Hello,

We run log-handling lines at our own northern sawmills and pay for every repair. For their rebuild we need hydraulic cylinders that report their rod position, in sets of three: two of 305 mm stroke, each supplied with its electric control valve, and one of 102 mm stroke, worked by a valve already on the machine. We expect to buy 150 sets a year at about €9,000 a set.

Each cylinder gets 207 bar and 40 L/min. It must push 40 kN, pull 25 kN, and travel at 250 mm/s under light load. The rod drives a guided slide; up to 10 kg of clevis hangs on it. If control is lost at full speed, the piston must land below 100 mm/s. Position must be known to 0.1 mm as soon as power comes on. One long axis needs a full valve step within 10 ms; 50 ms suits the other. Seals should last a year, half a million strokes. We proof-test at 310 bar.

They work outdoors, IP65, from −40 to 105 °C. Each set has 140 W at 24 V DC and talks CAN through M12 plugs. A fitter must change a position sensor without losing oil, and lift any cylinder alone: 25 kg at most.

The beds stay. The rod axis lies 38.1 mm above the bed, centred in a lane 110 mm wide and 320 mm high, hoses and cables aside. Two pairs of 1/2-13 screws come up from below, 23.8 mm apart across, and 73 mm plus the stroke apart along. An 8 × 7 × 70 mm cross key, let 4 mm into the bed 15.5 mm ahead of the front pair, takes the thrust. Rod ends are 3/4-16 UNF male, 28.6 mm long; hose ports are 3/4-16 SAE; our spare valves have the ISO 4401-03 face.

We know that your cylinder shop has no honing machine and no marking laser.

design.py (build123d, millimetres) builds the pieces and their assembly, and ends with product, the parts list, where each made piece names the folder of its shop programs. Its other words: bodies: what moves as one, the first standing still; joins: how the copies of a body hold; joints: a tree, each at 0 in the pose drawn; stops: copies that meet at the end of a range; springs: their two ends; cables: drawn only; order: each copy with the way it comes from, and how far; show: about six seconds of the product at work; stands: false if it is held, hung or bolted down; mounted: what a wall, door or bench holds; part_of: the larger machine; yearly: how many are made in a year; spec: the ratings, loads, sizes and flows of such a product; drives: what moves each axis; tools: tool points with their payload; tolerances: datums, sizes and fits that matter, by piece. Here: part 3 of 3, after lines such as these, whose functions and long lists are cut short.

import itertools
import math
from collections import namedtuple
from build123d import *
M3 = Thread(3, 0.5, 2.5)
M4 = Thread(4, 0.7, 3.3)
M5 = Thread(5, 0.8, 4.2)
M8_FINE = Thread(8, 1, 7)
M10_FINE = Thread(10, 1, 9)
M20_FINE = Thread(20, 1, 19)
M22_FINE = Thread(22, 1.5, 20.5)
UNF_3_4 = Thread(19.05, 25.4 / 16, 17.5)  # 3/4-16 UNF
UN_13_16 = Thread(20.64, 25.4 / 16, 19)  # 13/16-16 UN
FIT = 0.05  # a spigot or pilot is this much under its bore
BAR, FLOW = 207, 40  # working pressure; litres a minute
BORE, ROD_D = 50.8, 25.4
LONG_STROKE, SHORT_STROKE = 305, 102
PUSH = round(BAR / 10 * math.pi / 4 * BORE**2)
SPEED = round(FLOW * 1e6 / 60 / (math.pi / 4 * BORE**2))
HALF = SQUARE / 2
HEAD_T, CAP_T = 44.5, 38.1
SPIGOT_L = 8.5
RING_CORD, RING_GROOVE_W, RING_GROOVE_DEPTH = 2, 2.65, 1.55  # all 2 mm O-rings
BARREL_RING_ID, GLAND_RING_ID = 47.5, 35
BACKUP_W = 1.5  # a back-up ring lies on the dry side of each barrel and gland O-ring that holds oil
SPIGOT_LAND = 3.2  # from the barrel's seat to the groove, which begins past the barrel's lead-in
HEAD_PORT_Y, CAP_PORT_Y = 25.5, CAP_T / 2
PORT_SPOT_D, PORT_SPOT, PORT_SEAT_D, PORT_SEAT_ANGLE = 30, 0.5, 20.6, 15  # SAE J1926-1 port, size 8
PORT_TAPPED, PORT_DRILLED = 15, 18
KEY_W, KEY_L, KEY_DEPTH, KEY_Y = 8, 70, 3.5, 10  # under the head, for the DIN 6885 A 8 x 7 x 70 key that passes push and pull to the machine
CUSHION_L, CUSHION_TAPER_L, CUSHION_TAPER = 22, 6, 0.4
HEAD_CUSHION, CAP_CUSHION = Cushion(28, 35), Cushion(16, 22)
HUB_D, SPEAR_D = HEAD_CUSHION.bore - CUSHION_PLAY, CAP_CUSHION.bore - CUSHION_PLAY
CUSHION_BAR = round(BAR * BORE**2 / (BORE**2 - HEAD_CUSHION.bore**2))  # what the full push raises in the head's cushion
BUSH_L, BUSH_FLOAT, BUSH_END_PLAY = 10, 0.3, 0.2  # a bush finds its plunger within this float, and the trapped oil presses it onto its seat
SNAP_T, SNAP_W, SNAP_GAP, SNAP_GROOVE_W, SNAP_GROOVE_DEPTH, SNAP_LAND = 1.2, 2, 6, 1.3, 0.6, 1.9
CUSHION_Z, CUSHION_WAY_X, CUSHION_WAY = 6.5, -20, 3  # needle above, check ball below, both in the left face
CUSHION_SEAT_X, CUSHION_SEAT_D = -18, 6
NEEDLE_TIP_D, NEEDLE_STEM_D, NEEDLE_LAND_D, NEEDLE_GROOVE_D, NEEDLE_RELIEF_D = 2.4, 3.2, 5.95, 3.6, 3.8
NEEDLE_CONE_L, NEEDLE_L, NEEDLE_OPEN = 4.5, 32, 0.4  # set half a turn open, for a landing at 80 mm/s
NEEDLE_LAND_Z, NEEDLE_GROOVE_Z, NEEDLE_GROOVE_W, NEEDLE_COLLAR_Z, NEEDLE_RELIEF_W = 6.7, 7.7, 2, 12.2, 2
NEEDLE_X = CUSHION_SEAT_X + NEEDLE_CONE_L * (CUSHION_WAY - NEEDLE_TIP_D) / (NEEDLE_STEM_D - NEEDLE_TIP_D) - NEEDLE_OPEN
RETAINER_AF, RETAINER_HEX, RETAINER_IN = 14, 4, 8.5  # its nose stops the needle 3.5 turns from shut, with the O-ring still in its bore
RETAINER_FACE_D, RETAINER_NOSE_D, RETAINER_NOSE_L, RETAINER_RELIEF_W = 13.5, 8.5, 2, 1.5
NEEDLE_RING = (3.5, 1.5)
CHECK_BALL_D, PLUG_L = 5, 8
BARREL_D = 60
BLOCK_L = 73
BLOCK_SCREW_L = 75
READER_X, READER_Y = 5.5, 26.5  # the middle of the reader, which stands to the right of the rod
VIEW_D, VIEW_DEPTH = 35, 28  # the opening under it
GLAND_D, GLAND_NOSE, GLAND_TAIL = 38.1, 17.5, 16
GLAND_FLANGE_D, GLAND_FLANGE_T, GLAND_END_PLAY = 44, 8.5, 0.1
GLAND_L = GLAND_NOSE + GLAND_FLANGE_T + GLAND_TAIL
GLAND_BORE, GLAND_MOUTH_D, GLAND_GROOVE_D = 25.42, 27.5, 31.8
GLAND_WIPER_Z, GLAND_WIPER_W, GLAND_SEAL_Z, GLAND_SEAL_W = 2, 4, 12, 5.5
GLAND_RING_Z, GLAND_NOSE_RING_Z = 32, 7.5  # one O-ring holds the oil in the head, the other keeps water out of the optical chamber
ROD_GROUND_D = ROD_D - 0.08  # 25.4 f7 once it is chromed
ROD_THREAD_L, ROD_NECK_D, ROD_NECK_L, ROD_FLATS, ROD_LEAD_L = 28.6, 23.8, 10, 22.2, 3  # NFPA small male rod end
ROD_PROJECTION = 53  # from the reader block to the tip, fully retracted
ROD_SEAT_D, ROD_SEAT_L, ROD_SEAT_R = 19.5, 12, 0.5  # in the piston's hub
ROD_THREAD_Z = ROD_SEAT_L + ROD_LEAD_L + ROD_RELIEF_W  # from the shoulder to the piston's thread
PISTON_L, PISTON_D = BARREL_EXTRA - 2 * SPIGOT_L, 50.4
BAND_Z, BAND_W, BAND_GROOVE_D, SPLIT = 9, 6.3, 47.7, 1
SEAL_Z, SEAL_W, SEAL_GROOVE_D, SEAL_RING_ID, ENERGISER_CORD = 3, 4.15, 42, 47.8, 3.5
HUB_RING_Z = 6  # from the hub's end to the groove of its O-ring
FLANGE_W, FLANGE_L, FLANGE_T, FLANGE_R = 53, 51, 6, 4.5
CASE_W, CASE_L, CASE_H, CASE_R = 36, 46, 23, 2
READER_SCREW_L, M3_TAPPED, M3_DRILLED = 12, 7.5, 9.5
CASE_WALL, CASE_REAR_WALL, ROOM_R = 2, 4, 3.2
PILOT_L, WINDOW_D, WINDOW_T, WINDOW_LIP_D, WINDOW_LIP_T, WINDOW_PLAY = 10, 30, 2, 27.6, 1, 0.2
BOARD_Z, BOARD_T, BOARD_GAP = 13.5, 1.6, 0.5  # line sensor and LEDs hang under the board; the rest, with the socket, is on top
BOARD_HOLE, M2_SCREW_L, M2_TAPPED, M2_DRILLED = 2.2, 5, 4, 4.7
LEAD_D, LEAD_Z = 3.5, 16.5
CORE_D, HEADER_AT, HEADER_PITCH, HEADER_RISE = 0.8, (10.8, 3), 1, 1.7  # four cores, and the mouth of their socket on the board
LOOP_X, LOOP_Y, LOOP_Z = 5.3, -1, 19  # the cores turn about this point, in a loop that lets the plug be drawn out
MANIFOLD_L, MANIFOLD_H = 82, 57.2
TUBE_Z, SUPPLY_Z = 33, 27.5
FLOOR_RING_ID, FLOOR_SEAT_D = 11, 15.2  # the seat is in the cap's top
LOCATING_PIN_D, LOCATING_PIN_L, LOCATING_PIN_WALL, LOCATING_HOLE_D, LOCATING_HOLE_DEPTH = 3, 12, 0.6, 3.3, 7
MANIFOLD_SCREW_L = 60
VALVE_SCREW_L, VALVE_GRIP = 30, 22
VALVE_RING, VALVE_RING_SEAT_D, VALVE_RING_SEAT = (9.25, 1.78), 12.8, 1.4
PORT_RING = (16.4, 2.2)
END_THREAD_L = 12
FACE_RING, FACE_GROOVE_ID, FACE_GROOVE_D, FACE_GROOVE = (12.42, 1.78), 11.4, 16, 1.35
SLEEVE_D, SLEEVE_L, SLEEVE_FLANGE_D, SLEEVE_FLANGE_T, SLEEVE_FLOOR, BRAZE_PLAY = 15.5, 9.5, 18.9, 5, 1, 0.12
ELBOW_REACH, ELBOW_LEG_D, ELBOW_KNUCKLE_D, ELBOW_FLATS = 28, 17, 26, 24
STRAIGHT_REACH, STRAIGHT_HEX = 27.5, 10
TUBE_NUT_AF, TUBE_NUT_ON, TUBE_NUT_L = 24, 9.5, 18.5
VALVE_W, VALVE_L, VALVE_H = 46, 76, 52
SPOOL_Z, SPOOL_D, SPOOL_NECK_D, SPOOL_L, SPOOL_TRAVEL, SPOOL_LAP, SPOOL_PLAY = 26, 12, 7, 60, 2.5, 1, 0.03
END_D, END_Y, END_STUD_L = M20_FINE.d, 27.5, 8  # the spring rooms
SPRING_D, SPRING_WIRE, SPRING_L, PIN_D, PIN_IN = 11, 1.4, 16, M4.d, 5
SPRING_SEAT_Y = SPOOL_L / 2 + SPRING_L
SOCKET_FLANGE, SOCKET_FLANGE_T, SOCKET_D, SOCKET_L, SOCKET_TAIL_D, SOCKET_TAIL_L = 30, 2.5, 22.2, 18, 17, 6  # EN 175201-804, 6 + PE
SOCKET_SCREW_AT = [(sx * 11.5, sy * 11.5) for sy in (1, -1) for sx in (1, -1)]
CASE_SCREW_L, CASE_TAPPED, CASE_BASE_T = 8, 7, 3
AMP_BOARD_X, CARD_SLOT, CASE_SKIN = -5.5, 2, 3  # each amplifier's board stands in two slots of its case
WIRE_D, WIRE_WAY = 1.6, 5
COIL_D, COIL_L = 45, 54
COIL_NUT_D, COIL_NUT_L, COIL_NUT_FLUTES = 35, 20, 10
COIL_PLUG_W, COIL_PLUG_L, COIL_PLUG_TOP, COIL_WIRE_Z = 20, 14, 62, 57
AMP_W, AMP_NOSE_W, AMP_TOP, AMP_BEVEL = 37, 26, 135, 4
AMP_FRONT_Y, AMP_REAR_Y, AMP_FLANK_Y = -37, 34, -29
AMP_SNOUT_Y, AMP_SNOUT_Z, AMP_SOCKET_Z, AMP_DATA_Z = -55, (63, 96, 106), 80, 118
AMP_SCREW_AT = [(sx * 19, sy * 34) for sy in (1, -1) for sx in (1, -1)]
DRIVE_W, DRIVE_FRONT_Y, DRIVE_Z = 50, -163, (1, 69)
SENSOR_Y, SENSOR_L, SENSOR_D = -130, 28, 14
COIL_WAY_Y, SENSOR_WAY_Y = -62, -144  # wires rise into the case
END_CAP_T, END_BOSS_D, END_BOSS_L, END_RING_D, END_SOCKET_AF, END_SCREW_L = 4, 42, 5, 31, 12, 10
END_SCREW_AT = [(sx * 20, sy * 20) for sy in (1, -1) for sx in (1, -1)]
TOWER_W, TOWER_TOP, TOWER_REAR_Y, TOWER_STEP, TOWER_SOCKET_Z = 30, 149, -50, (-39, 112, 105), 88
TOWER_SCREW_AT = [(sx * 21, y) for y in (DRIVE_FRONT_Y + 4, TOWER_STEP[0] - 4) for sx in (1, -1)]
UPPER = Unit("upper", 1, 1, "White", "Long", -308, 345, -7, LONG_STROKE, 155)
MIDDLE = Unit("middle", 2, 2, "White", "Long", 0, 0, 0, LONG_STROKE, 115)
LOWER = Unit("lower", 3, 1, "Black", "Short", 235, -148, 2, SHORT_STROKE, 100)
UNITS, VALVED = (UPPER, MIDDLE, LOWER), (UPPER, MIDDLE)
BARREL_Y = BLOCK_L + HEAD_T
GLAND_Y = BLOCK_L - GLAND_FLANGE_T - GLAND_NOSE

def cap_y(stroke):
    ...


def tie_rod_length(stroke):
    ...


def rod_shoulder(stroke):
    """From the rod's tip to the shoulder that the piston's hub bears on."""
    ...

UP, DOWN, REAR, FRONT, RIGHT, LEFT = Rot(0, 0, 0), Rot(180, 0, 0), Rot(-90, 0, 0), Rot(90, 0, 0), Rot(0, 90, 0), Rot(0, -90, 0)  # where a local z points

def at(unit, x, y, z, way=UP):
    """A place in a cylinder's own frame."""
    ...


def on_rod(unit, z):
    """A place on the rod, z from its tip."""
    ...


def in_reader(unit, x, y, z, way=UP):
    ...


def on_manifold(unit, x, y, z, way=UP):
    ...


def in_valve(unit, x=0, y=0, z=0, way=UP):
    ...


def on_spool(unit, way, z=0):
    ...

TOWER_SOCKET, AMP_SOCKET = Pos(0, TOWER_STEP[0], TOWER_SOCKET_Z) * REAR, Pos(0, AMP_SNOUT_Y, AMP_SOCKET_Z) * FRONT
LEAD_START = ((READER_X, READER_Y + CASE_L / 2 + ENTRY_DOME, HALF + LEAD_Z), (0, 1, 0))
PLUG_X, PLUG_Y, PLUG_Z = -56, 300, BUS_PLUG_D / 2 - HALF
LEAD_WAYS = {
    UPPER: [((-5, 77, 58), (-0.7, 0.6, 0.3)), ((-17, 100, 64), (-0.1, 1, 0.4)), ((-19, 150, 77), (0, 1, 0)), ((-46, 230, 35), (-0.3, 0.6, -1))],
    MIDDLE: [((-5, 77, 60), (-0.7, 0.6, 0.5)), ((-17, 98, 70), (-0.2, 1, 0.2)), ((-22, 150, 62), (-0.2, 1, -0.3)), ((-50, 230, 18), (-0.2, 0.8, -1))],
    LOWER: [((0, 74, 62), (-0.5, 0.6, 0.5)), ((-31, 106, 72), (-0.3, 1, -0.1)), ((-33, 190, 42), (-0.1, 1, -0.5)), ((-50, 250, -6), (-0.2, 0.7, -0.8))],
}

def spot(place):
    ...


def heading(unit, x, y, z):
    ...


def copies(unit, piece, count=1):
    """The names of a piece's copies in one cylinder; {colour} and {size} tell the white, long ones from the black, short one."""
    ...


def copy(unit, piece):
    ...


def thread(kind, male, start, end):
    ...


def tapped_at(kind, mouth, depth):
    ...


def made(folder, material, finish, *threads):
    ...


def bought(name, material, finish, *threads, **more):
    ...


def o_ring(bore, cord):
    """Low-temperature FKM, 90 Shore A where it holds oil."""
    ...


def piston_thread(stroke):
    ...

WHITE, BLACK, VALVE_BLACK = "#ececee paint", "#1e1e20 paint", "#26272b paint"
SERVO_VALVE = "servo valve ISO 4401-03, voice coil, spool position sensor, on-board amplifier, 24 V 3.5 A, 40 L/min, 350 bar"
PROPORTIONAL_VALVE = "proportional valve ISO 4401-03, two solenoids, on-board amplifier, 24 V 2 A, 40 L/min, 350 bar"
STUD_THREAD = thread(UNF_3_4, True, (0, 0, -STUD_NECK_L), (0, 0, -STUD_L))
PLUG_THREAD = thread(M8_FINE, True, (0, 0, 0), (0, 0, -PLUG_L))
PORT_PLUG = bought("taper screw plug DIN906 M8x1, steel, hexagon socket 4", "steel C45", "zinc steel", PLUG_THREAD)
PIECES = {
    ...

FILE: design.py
    "Long piston rod": made("long_rod", "alloy steel 42CrMo4", "chrome", piston_thread(LONG_STROKE)),  # rods and tie rods are of bar that is sold quenched and tempered, for a yield of 690 MPa
    "Short piston rod": made("short_rod", "alloy steel 42CrMo4", "chrome", piston_thread(SHORT_STROKE)),
    "Head cushion bush": made("head_bush", "phosphor bronze", "bronze"),
    "Cap cushion bush": made("cap_bush", "phosphor bronze", "bronze"),
    "Piston": made("piston", "ductile iron", "cast iron", thread(UNF_3_4, False, (0, 0, ROD_THREAD_Z - CUSHION_L), (0, 0, PISTON_L))),
    "Gland": made("gland", "phosphor bronze", "bronze"),
    "Cushion needle": made("cushion_needle", "alloy steel 42CrMo4", "zinc steel", thread(M5, True, (0, 0, NEEDLE_COLLAR_Z + NEEDLE_RELIEF_W), (0, 0, NEEDLE_L))),
    "Needle retainer": made("needle_retainer", "steel C45", "zinc steel", thread(M5, False, (0, 0, -RETAINER_IN), (0, 0, RETAINER_HEX)),
                            thread(M10_FINE, True, (0, 0, RETAINER_NOSE_L - RETAINER_IN), (0, 0, -RETAINER_RELIEF_W))),
    "Check spring": made("check_spring", "spring steel", "steel"),
    "White reader block": made("reader_block", "steel C45", WHITE),
    "Black reader block": made("reader_block", "steel C45", BLACK),
    "Reader housing": made("reader_housing", "aluminium 6061-T6", "nickel"),
    "Reader lid": made("reader_lid", "aluminium 5052-H32", "nickel"),
    "Optics carrier": made("optics_carrier", "aluminium 6061-T6", "black anodised aluminium"),
    "Diffuser": made("diffuser", "PC", "clear"),  # an opal grade
    "Optical encoder board": made("reader_board", "FR4", "black"),
    "Manifold": made("manifold", "steel C45", BLACK),
    "Transfer tube": made("transfer_tube", "mild steel S235", "zinc steel"),
    # These nuts and the white block screws are bought plain, and get their colour when the assembled cylinder is painted
    "White tie-rod nut": {"bought": "ISO4032 M12x1.25", "finish": WHITE},
    "Black tie-rod nut": {"bought": "ISO4032 M12x1.25", "finish": BLACK},
    # All M5 screws are class 12.9, tightened to 8 N m; the tie-rod nuts are class 10, tightened to 60 N m
    "White block screw": {"bought": f"ISO4762 M5x{BLOCK_SCREW_L}", "finish": WHITE},
    "Black block screw": {"bought": f"ISO4762 M5x{BLOCK_SCREW_L}", "finish": "blackened steel"},
    "Manifold screw": {"bought": f"ISO4762 M5x{MANIFOLD_SCREW_L}", "finish": "blackened steel"},
    "Valve screw": {"bought": f"ISO4762 M5x{VALVE_SCREW_L}", "finish": "blackened steel"},
    "Reader screw, thread lock": {"bought": f"ISO4762 M3x{READER_SCREW_L}", "finish": "stainless steel"},
    "Carrier screw, thread lock": {"bought": f"ISO7045 M2x{M2_SCREW_L}"},
    "Board screw, thread lock": {"bought": f"ISO7045 M2x{M2_SCREW_L}"},
    "Needle lock nut": {"bought": "ISO4035 M5"},
    "Manifold pin": bought(f"slotted spring pin ISO 8752 {LOCATING_PIN_D} x {LOCATING_PIN_L}, heavy duty", "spring steel", "blackened steel"),
    "Head snap ring": bought(f"flat snap ring without lugs for a {HEAD_CUSHION.recess} bore, {SNAP_W} x {SNAP_T}", "spring steel", "blackened steel", flexible=True),
    "Cap snap ring": bought(f"flat snap ring without lugs for a {CAP_CUSHION.recess} bore, {SNAP_W} x {SNAP_T}", "spring steel", "blackened steel", flexible=True),
    "Check ball": {"bought": f"BALL {CHECK_BALL_D}"},
    "Check plug": PORT_PLUG,
    "Gauge plug": PORT_PLUG,
    "Drain breather": bought("flush breather plug M8x1, porous sintered bronze, hexagon socket 4", "sintered bronze", "bronze", PLUG_THREAD),  # passes oil and air, and keeps dust out
    "Barrel O-ring": o_ring(BARREL_RING_ID, RING_CORD),
    "Gland O-ring": o_ring(GLAND_RING_ID, RING_CORD),
    "Chamber O-ring": o_ring(GLAND_RING_ID, RING_CORD),
    "Piston inner O-ring": o_ring(ROD_SEAT_D, RING_CORD),
    "Piston seal energiser": o_ring(SEAL_GROOVE_D, ENERGISER_CORD),
    "Needle O-ring": o_ring(*NEEDLE_RING),
    "Reader gasket": o_ring(VIEW_D, RING_CORD),
    "Manifold O-ring": o_ring(FLOOR_RING_ID, RING_CORD),
    "Valve O-ring": o_ring(*VALVE_RING),
    "Port O-ring": o_ring(*PORT_RING),
    "Face O-ring": o_ring(*FACE_RING),
    "Piston seal": bought("piston seal ring for a 50.8 bore, bronze-filled PTFE, 400 bar", "PTFE", "#8a6a3a plastic", flexible=True),
    "Wear band": bought("split piston wear band for a 50.8 bore, 6.2 x 1.55, glass-filled nylon", "PA6-GF30", "black plastic", flexible=True),
    "Gland back-up ring": bought("split back-up ring 35 x 38.1 x 1.45, PTFE", "PTFE", "white plastic", flexible=True),
    "Barrel back-up ring": bought("split back-up ring 47.7 x 50.8 x 1.45, PTFE", "PTFE", "white plastic", flexible=True),
    "Rod seal": bought("hydraulic rod seal 25.4 x 31.8 x 4.8, polyurethane u-cup, 400 bar", "TPU", "blue"),
    "Inner wiper": bought("snap-in rod wiper 25.4 x 31.8 x 4, polyurethane", "TPU", "black rubber"),
    "Outer wiper": bought("press-in rod wiper 25.4 x 32 x 5, polyurethane", "TPU", "black rubber"),
    "Reader window": bought("optical window 30 x 2, glass, anti-reflection coated", "glass", "clear glass"),
    "Reader lens": bought("singlet lens 5 mm, plano-convex, f 8 mm, glass", "glass", "clear glass"),
    "Cable gland": bought("brass cable gland M8 x 1, cable 3 to 4 mm, IP68, with shield contact", "brass C360", "nickel", thread(M8_FINE, True, (0, 0, 0), (0, 0, -CASE_REAR_WALL))),
    "Bus plug": bought("circular cable plug M12 A, 5 pins, straight, moulded, 60 V, 4 A", "PBT-GF30", "black plastic", grams=18),
    "Elbow": bought("adjustable stud elbow SAE J1453, face seal size 8 to 3/4-16 UNF, steel, 420 bar", "steel C45", "zinc steel", STUD_THREAD,
                    thread(UN_13_16, True, (0, ELBOW_REACH - END_THREAD_L, TUBE_Z + PORT_SPOT), (0, ELBOW_REACH, TUBE_Z + PORT_SPOT))),
    "Straight fitting": bought("straight stud fitting SAE J1453, face seal size 8 to 3/4-16 UNF, steel, 420 bar", "steel C45", "blackened steel", STUD_THREAD,
                               thread(UN_13_16, True, (0, 0, STRAIGHT_REACH - END_THREAD_L), (0, 0, STRAIGHT_REACH))),
    "Tube sleeve": bought("braze sleeve SAE J1453, size 8, for 12 mm tube, steel", "mild steel S235", "steel"),
    "Tube nut": bought("tube nut SAE J1453, size 8, 13/16-16 UN, steel", "steel C45", "zinc steel", thread(UN_13_16, False, (0, 0, -TUBE_NUT_ON), (0, 0, SLEEVE_FLANGE_T))),
}
BODY_THREADS = [tapped_at(M20_FINE, Pos(0, 0, SPOOL_Z) * way * Pos(0, 0, VALVE_L / 2), VALVE_L / 2 - END_Y) for way in (FRONT, REAR)]
END_STUD = thread(M20_FINE, True, (0, 0, VALVE_L / 2 - END_STUD_L), (0, 0, VALVE_L / 2))
PIN_THREAD = thread(M4, True, (0, 0, SPOOL_L / 2 - PIN_IN), (0, 0, SPOOL_L / 2))
SPOOL = ("case-hardening steel 16MnCr5", "steel", *[tapped_at(M4, way * Pos(0, 0, SPOOL_L / 2), PIN_IN + 2) for way in (UP, DOWN)])
CASE_SCREW = ("bolt steel 23MnB4", "zinc steel", thread(M3, True, (0, 0, 0), (0, 0, -CASE_SCREW_L)))
NUT_SEAT = ((0, 0, VALVE_L / 2 + COIL_L), (0, 0, VALVE_L / 2 + COIL_L + COIL_NUT_L))
SERVO_PARTS = {
    "Servo valve body": ("cast iron", VALVE_BLACK, *BODY_THREADS),
    "Servo valve spool": SPOOL,
    "Servo valve spring": ("spring steel", "steel"),
    "Spring cap": ("steel C45", VALVE_BLACK, END_STUD),
    "Voice coil housing": ("aluminium 6061-T6", VALVE_BLACK, thread(M20_FINE, True, (0, -VALVE_L / 2, SPOOL_Z), (0, END_STUD_L - VALVE_L / 2, SPOOL_Z)),
                           *[tapped_at(M3, Pos(x, y, DRIVE_Z[1]), CASE_TAPPED) for x, y in TOWER_SCREW_AT],
                           *[tapped_at(M4, Pos(x, DRIVE_FRONT_Y, SPOOL_Z + z) * FRONT, END_SCREW_L) for x, z in END_SCREW_AT]),
    "Voice coil magnet": ("mild steel S235", "steel"),
    "Voice coil": ("copper", "copper", PIN_THREAD),
    "Spool position sensor": ("stainless steel 304", "stainless steel"),
    "Voice coil end cap": ("aluminium A380", VALVE_BLACK),
    "End cap screw": ("bolt steel 23MnB4", "blackened steel", thread(M4, True, (0, 0, 0), (0, 0, -END_SCREW_L))),
    "Servo amplifier case": ("aluminium A380", VALVE_BLACK, *[tapped_at(M3, TOWER_SOCKET * Pos(point), CASE_TAPPED) for point in SOCKET_SCREW_AT]),
    "Servo amplifier board": ("FR4", "green plastic"),
    "Servo valve connector": ("aluminium A380", "nickel"),
    "Servo case screw": CASE_SCREW,
}
PROPORTIONAL_PARTS = {
    "Proportional valve body": ("cast iron", VALVE_BLACK, *BODY_THREADS, *[tapped_at(M3, Pos(x, y, VALVE_H), CASE_TAPPED) for x, y in AMP_SCREW_AT]),
    "Proportional valve spool": SPOOL,
    "Proportional valve spring": ("spring steel", "steel"),
    "Solenoid pole tube": ("mild steel S235", "zinc steel", END_STUD, thread(M22_FINE, True, *NUT_SEAT)),
    "Solenoid armature": ("mild steel S235", "steel", PIN_THREAD),
    "Solenoid coil": ("mild steel S235", "#a9bcc4 paint"),
    "Coil nut": ("PA6-GF30", "black plastic", thread(M22_FINE, False, *NUT_SEAT)),
    "Coil plug": ("PA6-GF30", "black plastic"),
    "Proportional amplifier case": ("aluminium A380", VALVE_BLACK, tapped_at(M8_FINE, Pos(0, AMP_FRONT_Y, AMP_DATA_Z) * FRONT, 2 * CARD_SLOT),
                                    *[tapped_at(M3, AMP_SOCKET * Pos(point), CASE_TAPPED) for point in SOCKET_SCREW_AT]),
    "Proportional amplifier board": ("FR4", "green plastic"),
    "Proportional valve connector": ("aluminium A380", "nickel"),
    "Proportional case screw": CASE_SCREW,
    "Parameter socket": ("brass C360", "nickel", thread(M8_FINE, True, (0, 0, 0), (0, 0, -2 * CARD_SLOT))),
}
VALVE_COUNTS = {"Servo valve spring": 2, "End cap screw": 4, "Servo case screw": 8, "Proportional valve spring": 2, "Solenoid pole tube": 2,
                "Solenoid armature": 2, "Solenoid coil": 2, "Coil nut": 2, "Coil plug": 2, "Proportional case screw": 8}
PIECES |= {name: bought(SERVO_VALVE, *look) for name, look in SERVO_PARTS.items()}
PIECES |= {name: bought(PROPORTIONAL_VALVE, *look) for name, look in PROPORTIONAL_PARTS.items()}
VALVE_COPIES = {unit: [f"{name}-{k + 1}" for name in parts for k in range(VALVE_COUNTS.get(name, 1))] for unit, parts in ((UPPER, SERVO_PARTS), (MIDDLE, PROPORTIONAL_PARTS))}
VALVE_JOINS = [["Voice coil magnet-1", "Voice coil housing-1", "glue"], ["Spool position sensor-1", "Voice coil magnet-1", "glue"],
               *[[f"Coil plug-{k}", f"Solenoid coil-{k}", "glue"] for k in (1, 2)]]
VALVE_KIND = {UPPER: "Servo", MIDDLE: "Proportional"}


def rod_copies(u):
    return [copy(u, name) for name in ("{size} piston rod", "Piston", "Piston inner O-ring", "Piston seal energiser", "Piston seal", "Wear band")]


def joins(u):
    pairs = [(copy(u, "Piston"), copy(u, "{size} piston rod"), "glue"),  # tightened to 130 N m, for a preload of 40 kN, with anaerobic thread lock
             *[(name, copy(u, block), "glue") for name, block in zip(copies(u, "Needle retainer", 2), ("{colour} head", "{colour} cap"))],  # 15 N m, with thread lock
             (copy(u, "Outer wiper"), copy(u, "{colour} reader block"), "press"), (copy(u, "Reader window"), copy(u, "Reader housing"), "glue"),
             (copy(u, "Reader lid"), copy(u, "Reader housing"), "glue"),  # the reader is sealed for life, and is changed as a whole
             (copy(u, "Reader lens"), copy(u, "Optics carrier"), "glue"), (copy(u, "Diffuser"), copy(u, "Optics carrier"), "glue")]
    if u in VALVED:
        pairs += [(name, copy(u, "Transfer tube"), "solder") for name in copies(u, "Tube sleeve", 2)]  # silver brazed by torch
        pairs += [(name, copy(u, "{colour} cap"), "press") for name in copies(u, "Manifold pin", 2)]
    return [list(pair) for pair in pairs]

def order(u):
    """How one cylinder goes together."""
    def put(names, way=None, travel=0):
        return {"put": names if isinstance(names, list) else [names], **({"from": heading(u, *way), "travel": travel} if way else {})}

    def opened(names):
        """A seal is stretched over its piece or folded into its groove, and a split ring is sprung open."""
        return {**put(names), "in_place": "opened"}

    def one(piece):
        return copy(u, piece)

    def group(name, *steps):
        return {"group": f"{u.name} {name}", "steps": list(steps)}

    front, rear, left, above, below = (0, -1, 0), (0, 1, 0), (-1, 0, 0), (0, 0, 1), (0, 0, -1)
    (head_ring, cap_ring), (head_backup, cap_backup) = copies(u, "Barrel O-ring", 2), copies(u, "Barrel back-up ring", 2)
    nuts = copies(u, "{colour} tie-rod nut", 8)
    steps = [
        put(one("{colour} head"), above, 100), put(one("Head cushion bush"), rear, 20), opened([one("Head snap ring"), head_backup]), opened(head_ring),
        group("gland", put(one("Gland")), opened([one("Rod seal"), one("Inner wiper"), one("Gland back-up ring")]), opened([one("Gland O-ring"), one("Chamber O-ring")])),
        put(f"@{u.name} gland", front, 30),
        group("piston", put(one("Piston")), opened([one("Piston inner O-ring"), one("Piston seal energiser")]), opened([one("Piston seal"), one("Wear band")])),
        group("rod", put(one("{size} piston rod")), put(f"@{u.name} piston", rear, 70)),
        put(f"@{u.name} rod", rear, ROD_PROJECTION + u.out + BARREL_Y + 20),
        put(one("{size} barrel"), rear, u.stroke + 70),
        group("cap", put(one("{colour} cap")), put(one("Cap cushion bush"), front, 20), opened([one("Cap snap ring"), cap_backup]), opened(cap_ring)), put(f"@{u.name} cap", rear, 30),
        put(copies(u, "{size} tie rod", 4), rear, tie_rod_length(u.stroke)),
        put(nuts[:4], front, 20), put(nuts[4:], rear, 20),
        put(copies(u, "Check ball", 2), left, 30), put(copies(u, "Check spring", 2), left, 30), put(copies(u, "Check plug", 2), left, 15),
    ]
    for needle_copy, ring_copy, retainer_copy in zip(*[copies(u, piece, 2) for piece in ("Cushion needle", "Needle O-ring", "Needle retainer")]):
        steps += [group(needle_copy, put(needle_copy), opened(ring_copy), put(retainer_copy, left, 25)), put(f"@{u.name} {needle_copy}", left, 30)]
    steps += [
        put(copies(u, "Needle lock nut", 2), left, 15),
        group("block", put(one("{colour} reader block")), put(one("Outer wiper"), front, 15), put(one("Drain breather"), below, 15)),
        put(f"@{u.name} block", front, ROD_PROJECTION + u.out + BLOCK_L + 10),
        put(copies(u, "{colour} block screw", 4), front, BLOCK_SCREW_L + 10),
    ]
    if u in VALVED:
        (elbow_ring, straight_ring), (elbow_face, straight_face) = copies(u, "Port O-ring", 2), copies(u, "Face O-ring", 2)
        sleeves, gauge_plugs = copies(u, "Tube sleeve", 2), copies(u, "Gauge plug", 2)
        steps += [
            group("elbow", put(one("Elbow")), opened(elbow_ring), put(elbow_face, rear, 10)), put(f"@{u.name} elbow", above, 25),
            group("fitting", put(one("Straight fitting")), opened(straight_ring), put(straight_face, front, 10)),
            group("manifold", put(one("Manifold")), put(gauge_plugs[0], rear, 15), put(gauge_plugs[1], left, 15), put(f"@{u.name} fitting", front, 25)),
            put([*copies(u, "Manifold pin", 2), one("Manifold O-ring")], above, 15), put(f"@{u.name} manifold", above, MANIFOLD_H),
            put(copies(u, "Manifold screw", 4), above, MANIFOLD_SCREW_L + 10),
            group("tube", put(one("Transfer tube")), put(sleeves[0], front, 15), put(sleeves[1], rear, 15)), put(f"@{u.name} tube", above, 30),
            {"put": copies(u, "Tube nut", 2), "along": one("Transfer tube")},  # the nuts go onto the tube before its sleeves are brazed
        ]
    steps += [
        group("optics", put(one("Optics carrier")), put(one("Reader lens"), above, 20), put(one("Diffuser"), below, 10)),
        group("reader", put(one("Reader housing")), put(one("Reader window"), above, 40), put(f"@{u.name} optics", above, 35), put(copies(u, "Carrier screw, thread lock", 2), above, 25),
              put(one("Optical encoder board"), above, 15), put(copies(u, "Board screw, thread lock", 2), above, 15), put(one("Cable gland"), rear, 15), put(one("Reader lid"), above, 10)),
        put(one("Reader gasket"), above, 10), put(f"@{u.name} reader", above, 40), put(copies(u, "Reader screw, thread lock", 4), above, 35),
        put(one("Bus plug"), left, 30),  # it comes moulded on the lead, whose crimped contacts pass the gland and click into J1's plug, which goes in before the lid
    ]
    if u in VALVED:
        steps += [put(copies(u, "Valve O-ring", 4), above, 10), put(VALVE_COPIES[u], above, 30), put(copies(u, "Valve screw", 4), above, AMP_TOP + 20)]
    return steps


def cable(unit, frame, d, finish, *way):
    return {"d": d, "finish": finish, "through": [["frame", spot(frame(unit, *point)), heading(unit, *along)] for point, along in way]}


def reader_cables(u):
    """The red lead, and its four cores, which loop over the board to its socket."""
    wall_y, back, front, header_z = CASE_L / 2 - CASE_REAR_WALL, (0, 1, 0), (0, -1, 0), BOARD_Z + BOARD_T + HEADER_RISE
    lead = cable(u, at, LEAD_D, "#d8202c plastic", ((READER_X, READER_Y + wall_y, HALF + LEAD_Z), back), LEAD_START, *LEAD_WAYS[u], ((PLUG_X, PLUG_Y, PLUG_Z), back))
    cores = []
    for colour, k in {"brown": -1.5, "blue": -0.5, "white": 0.5, "grey": 1.5}.items():  # +24 V, 0 V, CAN high, CAN low
        r = HEADER_AT[0] + k * HEADER_PITCH - LOOP_X
        cores.append(cable(u, in_reader, CORE_D, f"{colour} plastic", ((READER_X - k * CORE_D, wall_y, LEAD_Z), front), ((LOOP_X - r, LOOP_Y + 5, LOOP_Z), front), ((LOOP_X - r, LOOP_Y, LOOP_Z), front),
                           ((LOOP_X, LOOP_Y - r, LOOP_Z - 1), (1, 0, 0)), ((LOOP_X + r, LOOP_Y, header_z), back), ((LOOP_X + r, HEADER_AT[1], header_z), back)))
    return [lead] + cores


def valve_cables():
    """Inside the valves, each wire runs from the amplifier's board to a socket, a coil or the sensor."""
    face, out, rear, front, down = AMP_BOARD_X + BOARD_T / 2, (1, 0, 0), (0, 1, 0), (0, -1, 0), (0, 0, -1)
    wires = []
    for colour, side in (("red", 1), ("black", -1)):
        shift, tail, tower_z = side * WIRE_D * 0.6, SOCKET_TAIL_L, DRIVE_Z[1] + 12
        ways = [
            (MIDDLE, ((face, AMP_FLANK_Y + 6, AMP_SOCKET_Z + 3 * shift), out), ((2, AMP_FRONT_Y, AMP_SOCKET_Z + 3 * shift), front), ((2, AMP_SNOUT_Y + tail, AMP_SOCKET_Z + 3 * shift), front)),
            (UPPER, ((face, TOWER_REAR_Y - 14, TOWER_SOCKET_Z + 3 * shift), out), ((2, TOWER_STEP[0] - tail, TOWER_SOCKET_Z + 3 * shift), rear)),
            (UPPER, ((face, COIL_WAY_Y + shift, tower_z - 4), out), ((1.5, COIL_WAY_Y + shift, DRIVE_Z[1]), down), ((1.5, COIL_WAY_Y + shift, SPOOL_Z + 6), down)),
            (UPPER, ((face, SENSOR_WAY_Y + shift, tower_z - 4), out), ((1.5, SENSOR_WAY_Y + shift, DRIVE_Z[1]), down), ((1.5, SENSOR_WAY_Y + shift, SPOOL_Z + SENSOR_D / 2), down)),
        ]
        for end, along in ((1, rear), (-1, front)):
            ways.append((MIDDLE, ((face, end * (20 + shift), COIL_WIRE_Z + 4 + shift), out), ((shift + 0.3, end * (AMP_REAR_Y - 3), COIL_WIRE_Z), along), ((shift + 0.3, end * (VALVE_L / 2 + 1), COIL_WIRE_Z), along),
                         ((shift + 0.3, end * (VALVE_L / 2 + 9), SPOOL_Z + COIL_D / 2), down)))
        wires += [cable(unit, in_valve, WIRE_D, f"{colour} plastic", *way) for unit, *way in ways]
    return wires


def flows(u):
    """Oil from the pressure port to each end of the barrel, and back to the tank port."""
    inside = HALF - PORT_DRILLED / 2
    pressure, tank = spot(on_manifold(u, -inside, 0, SUPPLY_Z)), spot(on_manifold(u, inside, 0, SUPPLY_Z))
    rod_side, piston_side = spot(at(u, 0, BARREL_Y + 2 * SPIGOT_L, (BORE + ROD_D) / 4)), spot(at(u, 0, cap_y(u.stroke) - 2 * SPIGOT_L, 0))
    spool = f"{u.name} spool"
    return [{"of": "oil", "bar": BAR, "in": start, "out": end, "open": {spool: way * SPOOL_TRAVEL}, "shut": {spool: 0}}
            for start, end, way in ((pressure, piston_side, 1), (rod_side, tank, 1), (pressure, rod_side, -1), (piston_side, tank, -1))]


def spring(unit, k, way):
    return {"copy": f"{VALVE_KIND[unit]} valve spring-{k}", "from": [f"{unit.name} spool", spot(on_spool(unit, way, SPOOL_L / 2))], "to": ["frame", spot(on_spool(unit, way, SPRING_SEAT_Y))]}


def tolerances():
    """The faces that guide the rod, squeeze a seal or set a cushion's gap; the rest is to ISO 2768-m."""
    def held(datums, *features):
        return {"general": "ISO 2768-mK", "datums": datums, "features": list(features)}

    def sized(point, size, ra=1.6, **more):
        return {"at": point, "size": size, "ra": ra, **more}

    def on(d, z):
        """A point on a round face about z."""
        return [d / 2, 0, z]

    def spigot(root, way, cushion):
        """A spigot along y, with its groove and the seat of its bush."""
        pilot, groove = [(BORE - FIT) / 2, root + way * SPIGOT_LAND / 2, 0], [BORE / 2 - RING_GROOVE_DEPTH, root + way * (SPIGOT_LAND + BACKUP_W), 0]
        return sized(pilot, "h8", position=0.1), sized(groove, "h9"), sized([cushion.recess / 2, root + way * (SPIGOT_L - BUSH_L), 0], "H10", position=0.1)

    def needle_bore(port_y):
        return sized([NEEDLE_X - NEEDLE_GROOVE_Z - NEEDLE_GROOVE_W, port_y, CUSHION_Z + CUSHION_SEAT_D / 2], "H8")

    tail, hub_seat, gland_pilot = on(GLAND_D - FIT, GLAND_L - 2), on(ROD_SEAT_D, HUB_RING_Z / 2 - CUSHION_L), [GLAND_D / 2, GLAND_Y + GLAND_NOSE / 2, 0]
    gland_groove, needle_land = GLAND_D - 2 * RING_GROOVE_DEPTH, on(NEEDLE_LAND_D, NEEDLE_COLLAR_Z - 1)
    sheets = {
        "Gland": held([on(GLAND_FLANGE_D - 2, GLAND_NOSE + GLAND_FLANGE_T), tail], sized(on(GLAND_BORE, GLAND_L - 5), "H8", 0.8), sized(tail, "h8"), sized(on(GLAND_D - FIT, GLAND_NOSE - 2), "h8"),
                      sized(on(gland_groove, GLAND_RING_Z + 1), "h9"), sized(on(gland_groove, GLAND_NOSE_RING_Z + 1), "h9"), sized(on(GLAND_GROOVE_D, GLAND_SEAL_Z + 2), "H9")),
        "Piston": held([on(HUB_D - 4, -CUSHION_L), hub_seat], sized(hub_seat, "H8"), sized(on(HUB_D, -2), "h7"), sized(on(PISTON_D, SEAL_Z - 1), "h9"), sized(on(SEAL_GROOVE_D, SEAL_Z + 2), "h9"),
                       sized(on(BAND_GROOVE_D, BAND_Z + 2), "h8"), sized(on(ROD_SEAT_D + 2 * RING_GROOVE_DEPTH, HUB_RING_Z + 1 - CUSHION_L), "H9")),
        "Cushion needle": held([on(NEEDLE_LAND_D - 1, NEEDLE_COLLAR_Z), needle_land], sized(needle_land, "h8"), sized(on(NEEDLE_GROOVE_D, NEEDLE_GROOVE_Z + 1), "h9")),
        # ISO 4401 asks for a valve face that is flat within 0.01 mm in 100 mm; both faces are ground
        "Manifold": held([[HALF / 2, -HALF / 2, 0], [HALF, MANIFOLD_L / 3, TUBE_Z]], {"at": [0, -MANIFOLD_L / 3, MANIFOLD_H], "place": 0.005, "ra": 0.8}),
    }
    for piece, cushion in (("Head cushion bush", HEAD_CUSHION), ("Cap cushion bush", CAP_CUSHION)):
        sheets[piece] = held([on(cushion.recess - 2, 0), on(cushion.bore, BUSH_L / 2)], sized(on(cushion.bore, BUSH_L / 2), "H7", 0.8))
    for u in (MIDDLE, LOWER):
        shoulder = rod_shoulder(u.stroke)
        bore, land, seat, cap_spigot = on(BORE, u.stroke / 2), on(ROD_GROUND_D, shoulder - 2), [GLAND_D / 2, GLAND_TAIL / 2, 0], spigot(0, -1, CAP_CUSHION)
        sheets[f"{u.size} barrel"] = held([on(BARREL_D - 2, 0), bore], sized(bore, "H8", 0.4))
        sheets[f"{u.size} piston rod"] = held([on(ROD_GROUND_D - 2, shoulder), land], sized(land, "h7", 0.2), sized(on(ROD_SEAT_D - FIT, shoulder + ROD_SEAT_L / 2), "h8"),
                                              sized(on(SPEAR_D, shoulder + CUSHION_L + PISTON_L + 2), "h7"))
        sheets[f"{u.colour} head"] = held([[0, 0, HALF - 2], seat], sized(seat, "H8"), *spigot(HEAD_T, 1, HEAD_CUSHION), needle_bore(HEAD_PORT_Y),
                                          {"at": [0, KEY_Y + KEY_W / 2, KEY_DEPTH / 2 - HALF], "place": 0.02})
        sheets[f"{u.colour} cap"] = held([[0, 0, HALF - 2], cap_spigot[0]["at"]], *cap_spigot, needle_bore(CAP_PORT_Y))
        sheets[f"{u.colour} reader block"] = held([[0, BLOCK_L, HALF - 2], gland_pilot], sized(gland_pilot, "H8"), sized([READER_X + VIEW_D / 2, READER_Y, HALF - PILOT_L / 2], "H8"))
    sheets["Reader housing"] = held([[READER_X, FLANGE_L / 2 - 2, 0], [READER_X + (VIEW_D - FIT) / 2, 0, -PILOT_L / 2]], sized([READER_X + (VIEW_D - FIT) / 2, 0, -PILOT_L / 2], "h8"))
    return sheets


product = {
    "name": "Hydraulic tie-rod servo cylinders with optically read rods",
    "yearly": 150,
    "pieces": PIECES,
    "bodies": {
        "frame": [],
        **{f"{u.name} rod": rod_copies(u) for u in UNITS},
        "upper spool": ["Servo valve spool-1", "Voice coil-1"],
        "middle spool": ["Proportional valve spool-1", "Solenoid armature-1", "Solenoid armature-2"],
    },
    "joins": [pair for u in UNITS for pair in joins(u)] + VALVE_JOINS,
    "joints": [
        # Each rod is also free to turn, which its ring code allows and the driven machine prevents
        *[{"name": f"{u.name} rod", "type": "slide", "on": "frame", "moves": f"{u.name} rod", "at": spot(at(u, 0, BLOCK_L, 0)), "axis": heading(u, 0, -1, 0), "range": [-u.out, u.stroke - u.out]} for u in UNITS],
        *[{"name": f"{u.name} spool", "type": "slide", "on": "frame", "moves": f"{u.name} spool", "at": spot(on_spool(u, REAR)), "axis": heading(u, 0, 1, 0), "range": [-SPOOL_TRAVEL, SPOOL_TRAVEL]} for u in VALVED],
    ],
    "stops": [
        *[{"joint": f"{u.name} rod", "at": end, "between": [copy(u, "Piston"), copy(u, piece)]} for u in UNITS for end, piece in ((-u.out, "{colour} cap"), (u.stroke - u.out, "{colour} head"))],
        {"joint": "upper spool", "at": SPOOL_TRAVEL, "between": ["Voice coil-1", "Voice coil housing-1"]},
        {"joint": "upper spool", "at": -SPOOL_TRAVEL, "between": ["Voice coil-1", "Voice coil magnet-1"]},
        {"joint": "middle spool", "at": SPOOL_TRAVEL, "between": ["Solenoid armature-1", "Solenoid pole tube-1"]},
        {"joint": "middle spool", "at": -SPOOL_TRAVEL, "between": ["Solenoid armature-2", "Solenoid pole tube-2"]},
    ],
    "springs": [spring(u, k, way) for u in VALVED for k, way in ((1, FRONT), (2, REAR))],
    "drives": [
        # These are the push; the pull is three quarters of it, as the rod takes a quarter of the piston's face
        *[{"joint": f"{u.name} rod", "by": [copy(u, "{size} barrel"), copy(u, "Piston")], "rated": PUSH, "peak": PUSH, "speed": SPEED, "brake": False} for u in UNITS],
        {"joint": "upper spool", "by": ["Voice coil magnet-1", "Voice coil-1"], "rated": 100, "peak": 150, "speed": 500},
        {"joint": "middle spool", "by": ["Solenoid pole tube-1", "Solenoid armature-1"], "rated": 100, "peak": 120, "speed": 80},
    ],
    # A clevis is tightened against the rod's shoulder to 150 N m, so that the thread's relief sees little of the changing load.
    "tools": [{"on": copy(u, "{size} piston rod"), "at": spot(on_rod(u, ROD_THREAD_L / 2)), "payload_kg": 10} for u in UNITS],
    # Electrics. The controller, its 24 V supply and the stop button are in the machine's cabinet; the cables end at the connectors.
    # Rail 24 V, 0.1 A, fused in the cabinet: M12 bus plug, red lead, J1 of each encoder board. The same lead carries CAN high and low;
    #   the bus has a terminating plug at each end. The cores are drawn up to J1, without the plug that is crimped on them
    # Rail 3.3 V, 0.6 A: step-down converter U1 on the encoder board. It feeds processor U2, CAN transceiver U3 and line sensor U4,
    #   which U2 reads over SPI; Q1 flashes the two lighting LEDs at 150 mA each, for 15 % of the time.
    # Rail 24 V, 3.5 A: cabinet, servo valve connector, servo amplifier board. Its bridge drives the voice coil, and it reads the
    #   spool position sensor, each through a pair of 0.75 mm2 wires.
    # Rail 24 V, 2 A: cabinet, proportional valve connector, proportional amplifier board. Its two output stages drive the solenoid
    #   coils, each through a pair of 0.75 mm2 wires in the coil plug.
    # Stop: the button opens both valves' enable and 24 V and dumps the pump. The springs centre the spools, which shuts all four
    #   ports and stops the rods. The encoder boards stay on. The short cylinder is piped to the machine's own valve.
    #   There is no brake, and a spool leaks: under full load a rod creeps some millimetres a second. A machine that lifts a load with
    #   it must hold that load with a brake or a load-holding valve of its own.
    "cables": [each for u in UNITS for each in reader_cables(u)] + valve_cables(),
    "order": [step for u in UNITS for step in order(u)],
    "show": [
        {"move": {"upper spool": -SPOOL_TRAVEL, "middle spool": SPOOL_TRAVEL}, "seconds": 0.2},
        {"move": {"upper rod": -UPPER.out, "middle rod": MIDDLE.stroke - MIDDLE.out, "lower rod": -LOWER.out}, "seconds": 1.5},
        {"move": {"upper spool": SPOOL_TRAVEL, "middle spool": -SPOOL_TRAVEL}, "seconds": 0.3},
        {"move": {"upper rod": UPPER.stroke - UPPER.out, "middle rod": -MIDDLE.out, "lower rod": LOWER.stroke - LOWER.out}, "seconds": 2},
        {"move": {"upper spool": -SPOOL_TRAVEL, "middle spool": SPOOL_TRAVEL}, "seconds": 0.3},
        {"move": {"upper rod": 0, "middle rod": 0, "lower rod": 0}, "seconds": 1.5},
        {"move": {"upper spool": 0, "middle spool": 0}, "seconds": 0.2},
    ],
    "tolerances": tolerances(),
    "stands": False,
    "mounted": [copy(u, piece) for u in UNITS for piece in ("{colour} head", "{colour} cap")],
    "part_of": "hydraulic machine",
    "spec": {
        "grams": 45000,
        "volts": 24,
        "watts": 140,
        "ip": 65,
        "use": "outdoor",
        "celsius": [-40, 105],
        "mates": [*[[copy(u, "{size} piston rod"), "3/4-16"] for u in UNITS], *[[copy(u, "Manifold"), "3/4-16"] for u in VALVED], ["Black head-1", "3/4-16"], ["Black cap-1", "3/4-16"]],
        "work": [{"drive": f"{u.name} rod", "by": "fluid", "out": f"{u.name} rod", "travel": u.stroke, "newtons": 40000, "rated": PUSH} for u in UNITS],
        "loads": [*[{"in": copy(u, "{size} barrel"), "bar": CUSHION_BAR} for u in UNITS], *[{"in": copy(u, "Transfer tube"), "bar": BAR} for u in VALVED],
                  *[{"joint": f"{u.name} rod", "newtons": PUSH} for u in UNITS]],
        "flows": [each for u in VALVED for each in flows(u)],
    },
}
